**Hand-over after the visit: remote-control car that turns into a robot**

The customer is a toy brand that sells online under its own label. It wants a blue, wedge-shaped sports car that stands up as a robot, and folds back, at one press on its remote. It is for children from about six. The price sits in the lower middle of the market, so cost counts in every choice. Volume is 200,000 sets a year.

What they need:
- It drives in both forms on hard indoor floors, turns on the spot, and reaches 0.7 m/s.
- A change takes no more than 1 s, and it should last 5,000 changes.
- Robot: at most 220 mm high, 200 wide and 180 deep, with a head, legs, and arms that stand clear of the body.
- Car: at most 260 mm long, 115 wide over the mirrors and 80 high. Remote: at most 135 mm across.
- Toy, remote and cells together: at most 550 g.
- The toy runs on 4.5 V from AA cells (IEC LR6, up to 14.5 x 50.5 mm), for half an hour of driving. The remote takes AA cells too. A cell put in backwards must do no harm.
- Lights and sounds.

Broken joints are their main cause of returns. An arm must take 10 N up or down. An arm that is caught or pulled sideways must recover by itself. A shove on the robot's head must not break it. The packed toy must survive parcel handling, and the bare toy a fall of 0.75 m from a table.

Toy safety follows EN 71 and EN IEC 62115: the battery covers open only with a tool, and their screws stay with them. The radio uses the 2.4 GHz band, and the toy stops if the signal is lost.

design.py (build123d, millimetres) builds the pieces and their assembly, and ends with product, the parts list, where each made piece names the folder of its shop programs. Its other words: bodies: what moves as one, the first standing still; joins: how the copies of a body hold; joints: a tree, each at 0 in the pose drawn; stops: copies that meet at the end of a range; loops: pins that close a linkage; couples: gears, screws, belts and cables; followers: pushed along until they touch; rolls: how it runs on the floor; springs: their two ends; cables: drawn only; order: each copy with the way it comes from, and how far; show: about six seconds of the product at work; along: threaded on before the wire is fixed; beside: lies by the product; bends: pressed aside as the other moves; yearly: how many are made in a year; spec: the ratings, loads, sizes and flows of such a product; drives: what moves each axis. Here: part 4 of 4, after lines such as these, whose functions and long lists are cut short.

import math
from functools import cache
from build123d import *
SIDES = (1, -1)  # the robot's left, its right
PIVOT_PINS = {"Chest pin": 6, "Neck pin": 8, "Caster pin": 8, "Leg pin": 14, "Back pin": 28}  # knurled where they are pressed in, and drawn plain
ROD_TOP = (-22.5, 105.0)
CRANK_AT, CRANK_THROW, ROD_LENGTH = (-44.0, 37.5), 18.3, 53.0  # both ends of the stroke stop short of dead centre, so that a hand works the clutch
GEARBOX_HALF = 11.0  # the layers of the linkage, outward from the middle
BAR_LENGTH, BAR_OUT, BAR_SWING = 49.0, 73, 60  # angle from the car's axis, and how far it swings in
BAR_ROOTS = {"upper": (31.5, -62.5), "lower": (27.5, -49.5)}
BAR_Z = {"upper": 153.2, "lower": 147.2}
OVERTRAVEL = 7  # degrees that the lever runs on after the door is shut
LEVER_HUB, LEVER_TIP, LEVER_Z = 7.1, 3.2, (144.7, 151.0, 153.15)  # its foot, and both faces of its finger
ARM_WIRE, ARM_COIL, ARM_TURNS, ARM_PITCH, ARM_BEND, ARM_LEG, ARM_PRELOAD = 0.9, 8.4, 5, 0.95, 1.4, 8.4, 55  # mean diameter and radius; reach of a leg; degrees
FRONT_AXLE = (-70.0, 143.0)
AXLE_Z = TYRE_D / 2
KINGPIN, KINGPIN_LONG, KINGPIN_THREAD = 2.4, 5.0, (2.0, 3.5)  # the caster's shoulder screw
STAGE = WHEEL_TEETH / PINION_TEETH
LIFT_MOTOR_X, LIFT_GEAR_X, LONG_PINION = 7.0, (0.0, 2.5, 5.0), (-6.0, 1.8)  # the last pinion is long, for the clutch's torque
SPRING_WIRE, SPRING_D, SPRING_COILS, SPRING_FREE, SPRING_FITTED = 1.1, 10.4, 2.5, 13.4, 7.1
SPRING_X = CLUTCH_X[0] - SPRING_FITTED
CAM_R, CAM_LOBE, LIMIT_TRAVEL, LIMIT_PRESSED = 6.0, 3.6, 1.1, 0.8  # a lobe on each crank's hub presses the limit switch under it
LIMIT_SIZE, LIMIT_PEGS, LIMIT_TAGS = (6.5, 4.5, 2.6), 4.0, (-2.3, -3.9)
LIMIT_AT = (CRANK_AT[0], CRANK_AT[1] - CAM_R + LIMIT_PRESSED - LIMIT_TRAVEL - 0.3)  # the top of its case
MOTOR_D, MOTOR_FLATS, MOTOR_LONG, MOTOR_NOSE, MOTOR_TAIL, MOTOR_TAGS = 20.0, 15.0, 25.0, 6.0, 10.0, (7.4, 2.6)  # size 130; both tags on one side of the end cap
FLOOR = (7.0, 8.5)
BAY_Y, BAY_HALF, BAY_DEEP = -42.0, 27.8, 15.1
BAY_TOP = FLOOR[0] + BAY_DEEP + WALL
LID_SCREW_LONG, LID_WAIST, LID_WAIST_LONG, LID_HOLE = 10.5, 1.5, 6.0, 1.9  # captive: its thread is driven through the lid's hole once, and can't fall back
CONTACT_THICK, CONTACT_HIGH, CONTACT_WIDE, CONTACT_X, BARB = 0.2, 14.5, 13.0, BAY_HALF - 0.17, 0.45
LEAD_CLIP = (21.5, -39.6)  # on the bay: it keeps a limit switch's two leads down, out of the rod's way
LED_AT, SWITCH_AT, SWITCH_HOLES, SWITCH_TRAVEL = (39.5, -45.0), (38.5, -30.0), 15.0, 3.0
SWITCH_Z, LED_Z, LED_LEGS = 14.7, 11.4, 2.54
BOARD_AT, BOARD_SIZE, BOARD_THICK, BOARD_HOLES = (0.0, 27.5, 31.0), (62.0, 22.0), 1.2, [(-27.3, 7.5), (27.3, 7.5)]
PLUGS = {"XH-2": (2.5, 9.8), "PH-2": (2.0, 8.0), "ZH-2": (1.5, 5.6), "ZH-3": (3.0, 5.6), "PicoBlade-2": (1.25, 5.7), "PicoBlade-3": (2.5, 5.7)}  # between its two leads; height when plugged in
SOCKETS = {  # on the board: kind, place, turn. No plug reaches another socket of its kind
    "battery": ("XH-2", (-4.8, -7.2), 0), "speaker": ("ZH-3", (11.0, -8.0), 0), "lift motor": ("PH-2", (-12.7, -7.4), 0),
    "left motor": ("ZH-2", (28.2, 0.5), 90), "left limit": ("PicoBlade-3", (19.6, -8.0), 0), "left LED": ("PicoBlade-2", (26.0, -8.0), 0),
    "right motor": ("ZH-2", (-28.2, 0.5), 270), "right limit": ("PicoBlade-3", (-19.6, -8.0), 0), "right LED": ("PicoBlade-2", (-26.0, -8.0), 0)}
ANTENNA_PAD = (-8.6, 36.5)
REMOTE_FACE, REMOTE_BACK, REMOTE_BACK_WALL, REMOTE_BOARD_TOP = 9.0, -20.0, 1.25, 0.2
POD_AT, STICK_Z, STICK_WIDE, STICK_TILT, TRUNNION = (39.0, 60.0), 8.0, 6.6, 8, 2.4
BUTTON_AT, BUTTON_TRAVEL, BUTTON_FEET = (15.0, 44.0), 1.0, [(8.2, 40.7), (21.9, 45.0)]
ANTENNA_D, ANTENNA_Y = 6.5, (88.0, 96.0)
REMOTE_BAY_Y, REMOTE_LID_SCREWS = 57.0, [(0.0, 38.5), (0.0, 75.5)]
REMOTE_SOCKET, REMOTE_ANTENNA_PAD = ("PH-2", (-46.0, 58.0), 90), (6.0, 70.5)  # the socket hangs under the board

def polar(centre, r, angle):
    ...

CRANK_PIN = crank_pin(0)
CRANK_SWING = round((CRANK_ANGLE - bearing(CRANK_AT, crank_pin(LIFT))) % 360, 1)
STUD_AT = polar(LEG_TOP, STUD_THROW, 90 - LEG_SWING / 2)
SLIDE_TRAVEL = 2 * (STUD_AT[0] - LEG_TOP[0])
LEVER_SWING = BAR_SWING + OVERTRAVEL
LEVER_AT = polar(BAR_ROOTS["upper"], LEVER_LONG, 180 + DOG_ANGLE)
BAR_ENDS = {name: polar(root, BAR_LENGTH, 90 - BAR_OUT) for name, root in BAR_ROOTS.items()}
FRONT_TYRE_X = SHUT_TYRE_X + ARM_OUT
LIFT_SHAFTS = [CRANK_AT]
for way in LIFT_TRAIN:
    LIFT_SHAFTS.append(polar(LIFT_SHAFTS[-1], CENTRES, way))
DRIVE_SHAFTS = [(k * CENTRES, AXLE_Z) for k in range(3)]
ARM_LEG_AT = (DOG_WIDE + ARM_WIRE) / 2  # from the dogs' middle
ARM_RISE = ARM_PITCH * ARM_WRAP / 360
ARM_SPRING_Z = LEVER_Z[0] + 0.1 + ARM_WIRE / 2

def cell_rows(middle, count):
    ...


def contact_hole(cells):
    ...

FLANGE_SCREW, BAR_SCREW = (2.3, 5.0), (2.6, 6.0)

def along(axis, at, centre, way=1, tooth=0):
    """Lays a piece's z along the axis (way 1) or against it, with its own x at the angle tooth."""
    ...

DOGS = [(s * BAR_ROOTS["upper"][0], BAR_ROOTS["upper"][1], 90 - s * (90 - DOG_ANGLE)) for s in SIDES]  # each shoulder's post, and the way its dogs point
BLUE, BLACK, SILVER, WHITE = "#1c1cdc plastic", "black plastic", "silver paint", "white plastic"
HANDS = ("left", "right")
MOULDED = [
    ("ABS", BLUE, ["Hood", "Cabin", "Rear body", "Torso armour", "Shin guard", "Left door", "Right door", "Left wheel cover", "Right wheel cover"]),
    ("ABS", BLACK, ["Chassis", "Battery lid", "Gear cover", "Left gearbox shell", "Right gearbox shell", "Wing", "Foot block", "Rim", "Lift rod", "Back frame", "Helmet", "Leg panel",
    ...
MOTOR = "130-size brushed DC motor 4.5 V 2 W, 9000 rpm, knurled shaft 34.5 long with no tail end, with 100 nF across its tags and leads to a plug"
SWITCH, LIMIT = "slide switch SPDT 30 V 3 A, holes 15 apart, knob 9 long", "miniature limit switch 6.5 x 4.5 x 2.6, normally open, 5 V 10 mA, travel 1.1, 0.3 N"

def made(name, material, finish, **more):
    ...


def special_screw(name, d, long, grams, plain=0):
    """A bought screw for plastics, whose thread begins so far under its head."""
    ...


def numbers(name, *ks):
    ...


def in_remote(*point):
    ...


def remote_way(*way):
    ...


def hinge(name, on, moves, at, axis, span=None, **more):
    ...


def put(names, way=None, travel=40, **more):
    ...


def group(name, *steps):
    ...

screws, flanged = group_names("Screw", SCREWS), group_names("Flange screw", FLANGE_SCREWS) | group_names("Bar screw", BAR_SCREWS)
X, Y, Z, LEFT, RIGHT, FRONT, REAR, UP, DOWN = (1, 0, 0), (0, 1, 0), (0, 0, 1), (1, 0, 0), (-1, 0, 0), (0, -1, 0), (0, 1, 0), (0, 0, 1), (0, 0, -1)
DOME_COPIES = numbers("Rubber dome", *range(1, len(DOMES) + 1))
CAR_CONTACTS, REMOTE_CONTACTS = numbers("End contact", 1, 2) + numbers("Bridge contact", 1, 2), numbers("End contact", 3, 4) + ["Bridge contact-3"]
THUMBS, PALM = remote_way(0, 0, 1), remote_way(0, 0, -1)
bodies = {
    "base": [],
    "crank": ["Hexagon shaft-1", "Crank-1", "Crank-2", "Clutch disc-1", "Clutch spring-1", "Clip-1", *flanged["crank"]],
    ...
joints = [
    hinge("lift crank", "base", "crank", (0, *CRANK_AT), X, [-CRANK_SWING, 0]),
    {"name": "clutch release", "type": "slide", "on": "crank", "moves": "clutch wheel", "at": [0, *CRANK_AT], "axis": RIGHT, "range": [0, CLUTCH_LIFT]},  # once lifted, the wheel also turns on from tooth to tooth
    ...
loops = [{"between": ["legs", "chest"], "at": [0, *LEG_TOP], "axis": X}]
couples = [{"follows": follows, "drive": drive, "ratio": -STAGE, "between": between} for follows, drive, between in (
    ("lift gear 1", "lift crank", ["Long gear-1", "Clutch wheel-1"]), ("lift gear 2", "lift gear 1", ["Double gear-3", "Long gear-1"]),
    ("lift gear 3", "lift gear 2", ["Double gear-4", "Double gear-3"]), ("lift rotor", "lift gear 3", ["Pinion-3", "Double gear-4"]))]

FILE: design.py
followers, springs = [], [{"copy": "Clutch spring-1", "from": ["crank", [SPRING_X, *CRANK_AT]], "to": ["clutch wheel", [SPRING_X + SPRING_FITTED, *CRANK_AT]]}]
joins = [["Pinion-3", "Motor shaft-3", "press"], ["Clutch disc-1", "Hexagon shaft-1", "press"], ["Caster pin-1", "Caster fork-1", "press"], ["Speaker-1", "Chassis-1", "glue"], ["Wing-1", "Rear body-1", "glue"],
         ["Waist shield-1", "Torso armour-1", "glue"], ["Back pin-1", "Left gearbox shell-1", "press"], ["Back pin-1", "Right gearbox shell-1", "press"], ["LED-3", "Remote board-1", "solder"],
         ["Clip-1", "Clutch disc-1", "snap"], *([dome, "Remote board-1", "glue"] for dome in DOME_COPIES),
         *([f"Tyre-{k}", f"Rim-{k}", "press"] for k in (1, 2, 3, 4))]  # the tyres are stretched on; the cell contacts, held by two barbs each, have no join
for k, (hand, s) in enumerate(zip(HANDS, SIDES)):
    n, Hand = k + 1, hand.capitalize()
    side = lambda x, *rest: (s * x, *rest)
    bodies |= {
        f"{hand} wheel": [f"Half axle-{n}", f"Axle gear-{n}", f"Rim-{n}", f"Tyre-{n}"],
        f"{hand} gear": [f"Double gear-{n}"],
        f"{hand} rotor": [f"Motor shaft-{n}", f"Pinion-{n}"],
        f"{hand} rod": [f"Lift rod-{n}"],
        f"{hand} slide": [f"Shoulder slide-{n}"],
        f"{hand} lever": [f"Shoulder lever-{n}", f"Shoulder spring-{n}"],
        f"{hand} plunger": [f"Limit plunger-{n}"],
        f"{hand} upper bar": [f"{Hand} upper bar-1"],
        f"{hand} lower bar": [f"{Hand} lower bar-1"],
        f"{hand} arm": [f"{Hand} door-1", f"{Hand} wheel cover-1", *screws[f"{hand} door"], flanged["upper end"][k], flanged["lower end"][k]],
        f"{hand} front wheel": [f"Rim-{n + 2}", f"Tyre-{n + 2}", flanged["wheel"][k]],
        f"{hand} stick": [f"Stick-{n}"],
        f"{hand} button": [f"{Hand} button-1"]}
    joints += [
        hinge(f"{hand} wheel", "base", f"{hand} wheel", side(28, *DRIVE_SHAFTS[0]), X),
        hinge(f"{hand} gear", "base", f"{hand} gear", side(28, *DRIVE_SHAFTS[1]), X),
        hinge(f"{hand} rotor", "base", f"{hand} rotor", side(20, *DRIVE_SHAFTS[2]), X),
        hinge(f"{hand} rod", "crank", f"{hand} rod", side(17, *CRANK_PIN), X),
        {"name": f"{hand} slide", "type": "slide", "on": "chest", "moves": f"{hand} slide", "at": side(24, *STUD_AT), "axis": FRONT, "range": [0, round(SLIDE_TRAVEL, 2)]},
        hinge(f"{hand} shoulder", "chest", f"{hand} lever", side(*BAR_ROOTS["upper"], LEVER_Z[1]), (0, 0, s), [0, LEVER_SWING]),
        hinge(f"{hand} arm release", f"{hand} lever", f"{hand} upper bar", side(*BAR_ROOTS["upper"], BAR_Z["upper"] + 1), (0, 0, s), [-OVERTRAVEL, 0]),  # a hand springs it further, and the other way too
        {"name": f"{hand} limit switch", "type": "slide", "on": "base", "moves": f"{hand} plunger", "at": side(GEARBOX_HALF + LIMIT_SIZE[2] / 2, *LIMIT_AT), "axis": DOWN,
         "range": [round(free - (1 - k) * LIMIT_PRESSED, 2) for free in (0, LIMIT_TRAVEL)]},
        hinge(f"{hand} lower bar", "chest", f"{hand} lower bar", side(*BAR_ROOTS["lower"], BAR_Z["lower"] + 1), (0, 0, s), [0, BAR_SWING]),
        hinge(f"{hand} door", f"{hand} upper bar", f"{hand} arm", side(*BAR_ENDS["upper"], BAR_Z["upper"] + 1), (0, 0, -s), [0, BAR_SWING]),
        hinge(f"{hand} front wheel", f"{hand} arm", f"{hand} front wheel", side(FRONT_TYRE_X + 4, *FRONT_AXLE), X),
        hinge(f"{hand} stick", "base", f"{hand} stick", in_remote(-s * POD_AT[0], POD_AT[1], STICK_Z), remote_way(1 - k, k, 0), [-STICK_TILT, STICK_TILT]),
        {"name": f"{hand} button", "type": "slide", "on": "base", "moves": f"{hand} button", "at": in_remote(-s * BUTTON_AT[0], BUTTON_AT[1], REMOTE_FACE), "axis": PALM, "range": [0, BUTTON_TRAVEL]}]
    loops += [
        {"between": [f"{hand} rod", "back"], "at": side(17, *ROD_TOP), "axis": X},
        {"between": [f"{hand} slide", "legs"], "type": "slot", "at": side(24, *STUD_AT), "axis": X, "along": Z},
        {"between": [f"{hand} slide", f"{hand} lever"], "type": "slot", "at": side(*LEVER_AT, LEVER_Z[1] + 1), "axis": Z, "along": X},
        {"between": [f"{hand} lower bar", f"{hand} arm"], "at": side(*BAR_ENDS["lower"], BAR_Z["lower"] + 1), "axis": Z}]
    followers += [{"joint": f"{hand} limit switch", "between": [f"Limit plunger-{n}", f"Crank-{n}"], "toward": -1}]
    tips = [list((along("z", ARM_SPRING_Z, DOGS[k][:2], 1, DOGS[k][2]) * Pos(ARM_LEG, way * ARM_LEG_AT, ARM_RISE * (way > 0))).position) for way in (s, -s)]
    springs += [{"copy": f"Shoulder spring-{n}", "from": [f"{hand} lever", tips[0]], "to": [f"{hand} upper bar", tips[1]]}]
    couples += [{"follows": f"{hand} arm release", "drive": f"{hand} shoulder", "ratio": -OVERTRAVEL / LEVER_SWING, "between": [f"{Hand} upper bar-1", f"Shoulder spring-{n}"]},
                {"follows": f"{hand} gear", "drive": f"{hand} wheel", "ratio": -STAGE, "between": [f"Double gear-{n}", f"Axle gear-{n}"]},
                {"follows": f"{hand} rotor", "drive": f"{hand} gear", "ratio": -STAGE, "between": [f"Pinion-{n}", f"Double gear-{n}"]}]
    joins += [[f"Pinion-{n}", f"Motor shaft-{n}", "press"], [f"Axle gear-{n}", f"Half axle-{n}", "press"], [f"Rim-{n}", f"Half axle-{n}", "press"], [f"Crank-{n}", "Hexagon shaft-1", "press"],
              [f"Chest pin-{n}", "Chest frame-1", "press"], [f"Neck pin-{n}", "Back frame-1", "press"], [f"Limit switch-{n}", f"{Hand} gearbox shell-1", "glue"],
              [f"Leg pin-{n}", "Foot block-1", "press"], [f"Toe cap-{n}", "Foot block-1", "glue"], [f"Shin guard-{n}", "Leg panel-1", "glue"], [f"{Hand} lens-1", "Hood-1", "glue"], [f"LED-{n}", "Chassis-1", "glue"]]


def wheel_steps(n, way):
    return group(f"wheel {n}", put(f"Rim-{n}"), put(f"Tyre-{n}", way, 20))


def motor_steps(n, way):
    return group(f"motor {n}", put([f"Motor case-{n}", f"Motor shaft-{n}"]), put(f"Pinion-{n}", way, 12))


def arm_steps(k, out, inward):
    hand, Hand = HANDS[k], HANDS[k].capitalize()
    return [wheel_steps(k + 3, inward),
            group(f"{hand} arm", put(f"{Hand} wheel cover-1"), put(f"@wheel {k + 3}", out, 20), put(flanged["wheel"][k], inward, 12),
                  put(f"{Hand} lower bar-1", UP, 15), put(flanged["lower end"][k], UP, 15), put(f"{Hand} upper bar-1", UP, 15), put(flanged["upper end"][k], UP, 15),
                  put(f"{Hand} door-1", out, 25), put(screws[f"{hand} door"], inward, 15)),
            put(f"@{hand} arm", UP, 60)]


order = [
    put("Chassis-1"), put(CAR_CONTACTS, DOWN, 22),
    put(["Speaker-1", "LED-1", "LED-2"], UP, 25), put(["Switch case-1", "Switch knob-1"], UP, 25), put(screws["switch"], UP, 15),
    *(step for n, out, inward in ((1, LEFT, RIGHT), (2, RIGHT, LEFT)) for step in (
        group(f"gear {n}", put(f"Drive pin-{n}"), put(f"Double gear-{n}", out, 12)), motor_steps(n, out), wheel_steps(n, inward),
        group(f"drive {n}", put(f"Half axle-{n}"), put(f"Axle gear-{n}", inward, 12), put(f"@wheel {n}", out, 20), put(f"@gear {n}", REAR, 30), put(f"@motor {n}", REAR, 30)), put(f"@drive {n}", UP))),
    put("Gear cover-1", UP), put(screws["cover"], UP, 20),
    motor_steps(3, LEFT),
    group("clutch", put("Clutch disc-1"), put("Clutch wheel-1", RIGHT, 15), put("Clutch spring-1", RIGHT, 15), put("Clip-1", FRONT, 15)),
    group("lift gearbox", put("Right gearbox shell-1"), put(["Long gear pin-1", "Gear pin-1", "Gear pin-2"], LEFT, 20),
          group("crank shaft", put("Crank-2"), put("Hexagon shaft-1", LEFT, 10)), put("@crank shaft", RIGHT, 35), put("@clutch", LEFT, 30),
          put("Long gear-1", LEFT, 25), put("Double gear-3", LEFT, 25), put("@motor 3", LEFT), put("Double gear-4", LEFT, 25),
          put("Left gearbox shell-1", LEFT, 25), put(screws["gearbox"], LEFT, 25), put("Crank-1", LEFT, 15),
          put(["Limit switch-1", "Limit plunger-1"], LEFT, 10), put(["Limit switch-2", "Limit plunger-2"], RIGHT, 10)),
    put("@lift gearbox", UP, 50), put(screws["gearbox feet"], UP, 35), put("Receiver board-1", UP, 25), put(screws["board"], UP, 20),
    group("feet", put("Foot block-1"), put(["Toe cap-1", "Toe cap-2"], UP, 15),
          group("caster", put("Caster fork-1"), put("Caster roller-1", DOWN, 12), put("Caster pin-1", LEFT, 12)), put("@caster", DOWN, 15), put("Caster screw-1", UP, 15)),
    put("@feet", UP, 40), put(screws["feet"], DOWN, 15),
    group("back", put("Back frame-1"), put("Helmet-1", FRONT, 20), put("Face mask-1", FRONT, 20), put("Long screw-1", REAR, 35)),
    put("@back", UP, 30), put("Back pin-1", LEFT, 35), put("Lift rod-1", LEFT), put("Lift rod-2", RIGHT),
    put([flanged["crank"][0], flanged["rod"][0]], LEFT), put([flanged["crank"][1], flanged["rod"][1]], RIGHT),
    group("tail", put("Rear body-1"), put("Wing-1", UP, 15)), put("@tail", path=[[0, 0, 8], [0, 4, 0], [0, 0, 28], [0, 130, 0]]), put(screws["body"], DOWN, 25),
    put("Cabin-1", REAR, 60), put(screws["cabin"], FRONT, 60),
    group("chest frame", put("Chest frame-1"), put(["Shoulder slide-1", "Shoulder slide-2"], UP, 20)),
    group("legs", put("Leg panel-1"), put("@chest frame", path=[[0, 0, -6.2], [0, -70, 0]]), put("Chest pin-1", LEFT, 30), put("Chest pin-2", RIGHT, 30),
          put(["Shin guard-1", "Shin guard-2"], FRONT, 15), put("Torso armour-1", FRONT, 20), put(screws["armour"], REAR, 30), put("Waist shield-1", FRONT, 15)),
    put("@legs", FRONT, 60), put(["Leg pin-1", "Neck pin-1"], LEFT, 30), put(["Leg pin-2", "Neck pin-2"], RIGHT, 30),
    *(step for n in (1, 2) for step in (group(f"lever {n}", put(f"Shoulder lever-{n}"), put(f"Shoulder spring-{n}", DOWN, 12)), put(f"@lever {n}", UP, 20))),
    *arm_steps(0, LEFT, RIGHT), *arm_steps(1, RIGHT, LEFT), put(flanged["lower root"] + flanged["upper root"], UP, 20),
    put("Bumper-1", FRONT, 50), put("Hood-1", UP, 60), put(numbers("Hood screw", 1, 2), DOWN, 25), put(["Left lens-1", "Right lens-1"], (0, -0.7, 0.7), 15),
    put(numbers("Cell", 1, 2, 3), DOWN, 20), put("Battery lid-1", DOWN, 10), put(numbers("Lid screw", 1, 2), DOWN, 15),
    group("remote board", put("Remote board-1"), put(["LED-3", *DOME_COPIES], THUMBS, 10)),
    group("remote back", put("Remote back-1"), put(REMOTE_CONTACTS, PALM, 22)),  # its leads are soldered to the tabs here, and plugged in before the shells are shut
    group("remote", put("Remote front-1"), put(["Stick-1", "Stick-2", "Left button-1", "Right button-1", "Antenna sleeve-1"], PALM, 30), put("@remote board", PALM, 20), put(screws["remote board"], PALM, 15),
          put("@remote back", PALM, 25), put(screws["remote"], PALM, 30),
          put(numbers("Cell", 4, 5), PALM, 20), put("Remote lid-1", PALM, 10), put(numbers("Lid screw", 3, 4), PALM, 15)),
    put("@remote", UP, 200)]


def lead(d, colour, *stops):
    return {"d": d, "finish": f"{colour} plastic", "through": [["base", list(at), list(way)] for at, way in stops]}


def remote_lead(d, colour, *stops):
    return lead(d, colour, *((in_remote(*at), remote_way(*way)) for at, way in stops))


def into_plug(name, k, coming=FRONT):
    """The last bend of a plug's first (k = -1) or second lead (1), down into its socket; coming: the side that it comes from."""
    kind, (x, y), turn = SOCKETS[name]
    (apart, high), top = PLUGS[kind], BOARD_AT[2] + BOARD_THICK
    x, y = polar((BOARD_AT[0] + x, BOARD_AT[1] + y), k * apart / 2, turn)
    return ((x + BEND * coming[0], y + BEND * coming[1], top + high + BEND - 1), (-coming[0], -coming[1], 0)), ((x, y, top + high - 1), DOWN), ((x, y, top), DOWN)


def wheel_lead(hand, s, k, colour):
    """From a wheel motor's lower (k = -1) or upper tag (1), up through the gear cover, under the board and round its side."""
    y, z, x = DRIVE_SHAFTS[2][0] + s * MOTOR_TAGS[0], AXLE_Z + k * MOTOR_TAGS[1], 1.2 * s * k
    bend = into_plug(f"{hand} motor", k, (s, 0))
    edge_x, edge_y, _ = bend[0][0]
    tag = [((x, y, z + 0.7), UP)] if k > 0 else [((0.8 * s, y, z + 0.2), (-s, 0, 1)), ((x, y, z + 5), UP)]
    return lead(0.8, colour, *tag, ((x, y, 24.6 - k / 2), UP), ((x + s * 4, y - s, 27.6 - k / 2), (4 * s, -s, 0)), ((edge_x - s * 2, edge_y, 27.6), (s, 0, 0)), ((edge_x + s * BEND, edge_y, 33), UP), *bend)


# Rails. Car: three AA cells, 4.5 V, through the slide switch and a resettable fuse that holds 3 A; 0.9 A driving, 3 A with all three motors stalled. 24 AWG.
# Behind a diode and 100 uF, a regulator gives 3 V, 40 mA, to radio, voice chip and controller, which ramps each start and lets a motor run down before it reverses.
# Left and right wheel motor, lift motor (3.3 ohm each): one 4 A MOSFET bridge each, with a shunt. The controller chops at 0.9 A, and cuts a motor that stays there for a second. 28 AWG pairs.
# Two limit switches: controller inputs. Each trips some 12 degrees before its stop, and the crank creeps home at a third of the voltage, too weak to slip the clutch.
# Speaker: one MOSFET behind the voice chip, 0.2 A at most. Two floor LEDs: a controller output. All motors stop when the signal is lost; the slide switch cuts everything.
# Remote: two AA cells, 3 V, 15 mA, through a 0.2 A resettable fuse; its board sleeps until a dome is pressed.
# Each lead is soldered to its part before that is fitted, and ends in a keyed plug; only the two antennas are soldered to the boards.
TAB_X, TAB_Z, BEND = CONTACT_X - CONTACT_THICK / 2, 0.3 + contact_hole(1)[0], 3
minus_y, _, plus_y = cell_rows(BAY_Y, 3)
switch_top, lift_y, lift_z, lift_tail = SWITCH_Z + 8.5, *LIFT_SHAFTS[4], LIFT_MOTOR_X - MOTOR_LONG - 1.4
limit_x, limit_y = GEARBOX_HALF + LIMIT_SIZE[2] / 2 + 0.1, LIMIT_AT[0] + LIMIT_SIZE[0] / 2 + 1.1
remote_plug = [polar(REMOTE_SOCKET[1], k * PLUGS[REMOTE_SOCKET[0]][0] / 2, REMOTE_SOCKET[2]) for k in (-1, 1)]
cables = [
    lead(1, "red", ((TAB_X + 0.2, plus_y, FLOOR[0] + TAB_Z), (2, 0, 1)), ((34, -28.7, 27.7), LEFT), ((*SWITCH_AT, switch_top), DOWN)),
    lead(1, "red", ((SWITCH_AT[0], SWITCH_AT[1] + 3, switch_top), UP), ((33.5, -21, 32), (-3, 4, 2)), ((27, 0, 41), (-1, 4, 1)), ((15, 18, 43.5), (-3, 1, 0)), *into_plug("battery", 1, LEFT)),
    lead(1, "black", ((0.2 - TAB_X, minus_y, FLOOR[0] + TAB_Z), (1, 1, 1)), ((-25, -45, 28), REAR), ((-26.5, -15, 37), (0, 3, 1)), ((-22, 9, 44), (2, 3, 0)), *into_plug("battery", -1, RIGHT)),
    *(wheel_lead(hand, s, k, colour) for hand, s in zip(HANDS, SIDES) for k, colour in zip(SIDES, ("red", "blue"))),
    *(lead(0.8, colour, ((lift_tail, lift_y + k * MOTOR_TAGS[1], lift_z + MOTOR_TAGS[0] + 0.1), (-2, 0, 1)), ((-18.5 + k, 9 + k, 40.5), (2, 2, 2)), *into_plug("lift motor", k)) for k, colour in zip(SIDES, ("green", "yellow"))),
    *(lead(0.8, "white", ((10, y, FLOOR[1] + 3), LEFT), ((17.5, y, 18), UP), ((17.5, y, 33), UP), ((14 + k, 10, 43.5), (-1, 3, 0)), *into_plug("speaker", k)) for k, y in zip(SIDES, (1.5, -1))),
    *(lead(0.8, colour, ((s * LED_AT[0] + s * k * LED_LEGS / 2, LED_AT[1], LED_Z + 5), UP), ((s * (32 + k), -36, 31 + k), (-3 * s, 5, 2)), ((s * (26 + k), -8, 37), REAR), *into_plug(f"{hand} LED", s * k))
      for s, hand in zip(SIDES, HANDS) for k, colour in zip((-1, 1), ("orange", "grey"))),
    *(lead(0.8, "brown", ((s * limit_x, limit_y, LIMIT_AT[1] + tag), (s, 0, 0)), *(((s * (LEAD_CLIP[0] + x), LEAD_CLIP[1], BAY_TOP + 1 + k * 0.45), (s, 0, 0)) for x in (-2, 2)),
           ((s * (26.5 + k / 2), -35, 26 + k / 2), (0, 3, 1)), ((s * (24 + k / 2), -10, 33), (0, 2, 1)), ((s * (22.5 + k / 2), 6, 39.5), (0, 4, 1)), *into_plug(f"{hand} limit", s * k)) for s, hand in zip(SIDES, HANDS) for k, tag in zip(SIDES, LIMIT_TAGS)),
    lead(0.8, "white", ((*ANTENNA_PAD, BOARD_AT[2] + BOARD_THICK), UP), ((ANTENNA_PAD[0] - 3, ANTENNA_PAD[1], 36.5), RIGHT), ((-19, ANTENNA_PAD[1] - 5, 37.5), FRONT), ((-9, 25, 38), LEFT)),
    *(remote_lead(0.8, colour, ((-TAB_X - 0.2, y, REMOTE_BACK + TAB_Z), (-2, 0, -0.2)), ((-33, y, -8), DOWN), ((-39, y, -15), RIGHT), ((*pin, -9), UP), ((*pin, REMOTE_BOARD_TOP - BOARD_THICK), UP))
      for y, pin, colour in zip(cell_rows(REMOTE_BAY_Y, 2), remote_plug, ("black", "red"))),
    remote_lead(0.8, "white", ((*REMOTE_ANTENNA_PAD, REMOTE_BOARD_TOP + 0.4), REAR), ((0, 83, 0), REAR), ((0, ANTENNA_Y[1] - 2, 0), REAR))]

product = {
    "name": "Transforming radio-controlled car robot",
    "yearly": 200000,
    "pieces": {
        **{k: v for material, finish, names in MOULDED for name in names for k, v in made(name, material, finish).items()},
        **made("Half axle", "cold-heading steel C10C", "nickel"), **made("Hexagon shaft", "brass C360", "brass"), **made("Clutch spring", "spring steel", "steel"),
        **made("Shoulder spring", "spring steel", "steel", flexible=True),
        **made("End contact", "spring steel", "nickel", flexible=True), **made("Bridge contact", "spring steel", "nickel", flexible=True),
        **made("Receiver board", "FR4", "green"), **made("Remote board", "FR4", "green"),
        "Screw": {"bought": "TAPPING 2.2x6.5"}, "Long screw": {"bought": "TAPPING 2.2x9.5"}, "Hood screw": {"bought": "TAPPING 2.2x16"},
        "Flange screw": special_screw("flanged cross-head tapping screw for plastics 2.3 x 5", *FLANGE_SCREW, 0.3),
        "Bar screw": special_screw("flanged cross-head tapping screw for plastics 2.6 x 6", *BAR_SCREW, 0.45),
        "Lid screw": special_screw("captive waisted pan-head tapping screw 2.2 x 10.5", 2.2, LID_SCREW_LONG, 0.35, LID_WAIST_LONG),
        "Caster screw": special_screw("shoulder tapping screw 2 x 3.5, shoulder 2.4 x 5", KINGPIN_THREAD[0], KINGPIN_LONG + KINGPIN_THREAD[1], 0.35, KINGPIN_LONG),
        "Limit switch": {"bought": LIMIT, "material": "PA6", "finish": BLACK, "grams": 0.15}, "Limit plunger": {"bought": LIMIT, "material": "acetal (POM)", "finish": WHITE, "grams": 0.01},
        **{name: {"bought": f"straight-knurled steel pivot pin 2 x {long}", "material": "steel", "finish": "nickel", "grams": round(long / 41, 2)} for name, long in PIVOT_PINS.items()},
        "Drive pin": {"bought": "ISO2338 2x10"}, "Gear pin": {"bought": "ISO2338 2x12"}, "Long gear pin": {"bought": "ISO2338 2x18"}, "Clip": {"bought": "DIN6799 5"},
        "Cell": {"bought": "CELL AA", "grams": 23}, "LED": {"bought": "LED 3"},
        "Motor case": {"bought": MOTOR, "material": "steel", "finish": "zinc steel", "grams": 16}, "Motor shaft": {"bought": MOTOR, "material": "steel", "finish": "steel", "grams": 0.8},
        "Speaker": {"bought": "mylar speaker 27 mm 8 ohm 0.5 W", "material": "steel", "finish": BLACK, "grams": 5},
        "Switch case": {"bought": SWITCH, "material": "steel", "finish": "zinc steel", "grams": 1}, "Switch knob": {"bought": SWITCH, "material": "PA6", "finish": BLACK, "grams": 0.2},
        "Rubber dome": {"bought": "conductive silicone key dome 5.8 x 4, 0.6 travel, 2.5 N", "material": "silicone", "finish": "grey rubber", "grams": 0.05}},
    "bodies": bodies, "joints": joints, "loops": loops, "couples": couples, "followers": followers, "springs": springs, "joins": joins, "order": order, "cables": cables,
    # A 130 motor gives 1 mN m at 9000 rpm and 0.45 A, and 2.4 mN m at the controller's limit of 0.9 A; each stage passes 90%. The clutch limits the lift's peak.
    "drives": [*({"joint": f"{hand} wheel", "by": [f"Motor case-{k + 1}", f"Motor shaft-{k + 1}"], "rated": 0.015, "peak": 0.037, "speed": 2780} for k, hand in enumerate(HANDS)),
               {"joint": "lift crank", "by": ["Motor case-3", "Motor shaft-3"], "rated": 0.24, "peak": 0.35, "speed": 140}],
    "stops": [{"joint": "lift crank", "at": at, "between": ["Crank-1", "Left gearbox shell-1"]} for at in (-CRANK_SWING, 0)],
    "rolls": {"along": FRONT, "wheels": [["left wheel", "Tyre-1"], ["right wheel", "Tyre-2"], ["caster roller", "Caster roller-1"]]},  # as a car too: the waist shield lies on the caster's boss, and the front tyres hang 2.3 over the floor
    "bends": [[f"Rubber dome-{k + 1}", piece] for k, piece in enumerate(["Stick-1", "Stick-1", "Stick-2", "Stick-2", "Right button-1", "Left button-1"])],
    "beside": ["Remote front-1", "Remote back-1"],
    "show": [{"light": True, "move": {"roll": 100, "left stick": STICK_TILT - 2}, "seconds": 1.2}, {"move": {"lift crank": -CRANK_SWING, "left stick": 0}, "seconds": 1.8},
             {"move": {"roll": 0, "left stick": 2 - STICK_TILT}, "seconds": 1.2}, {"move": {"lift crank": 0, "left stick": 0}, "seconds": 1.8}],
    "spec": {"grams": 431, "volts": 4.5},
}
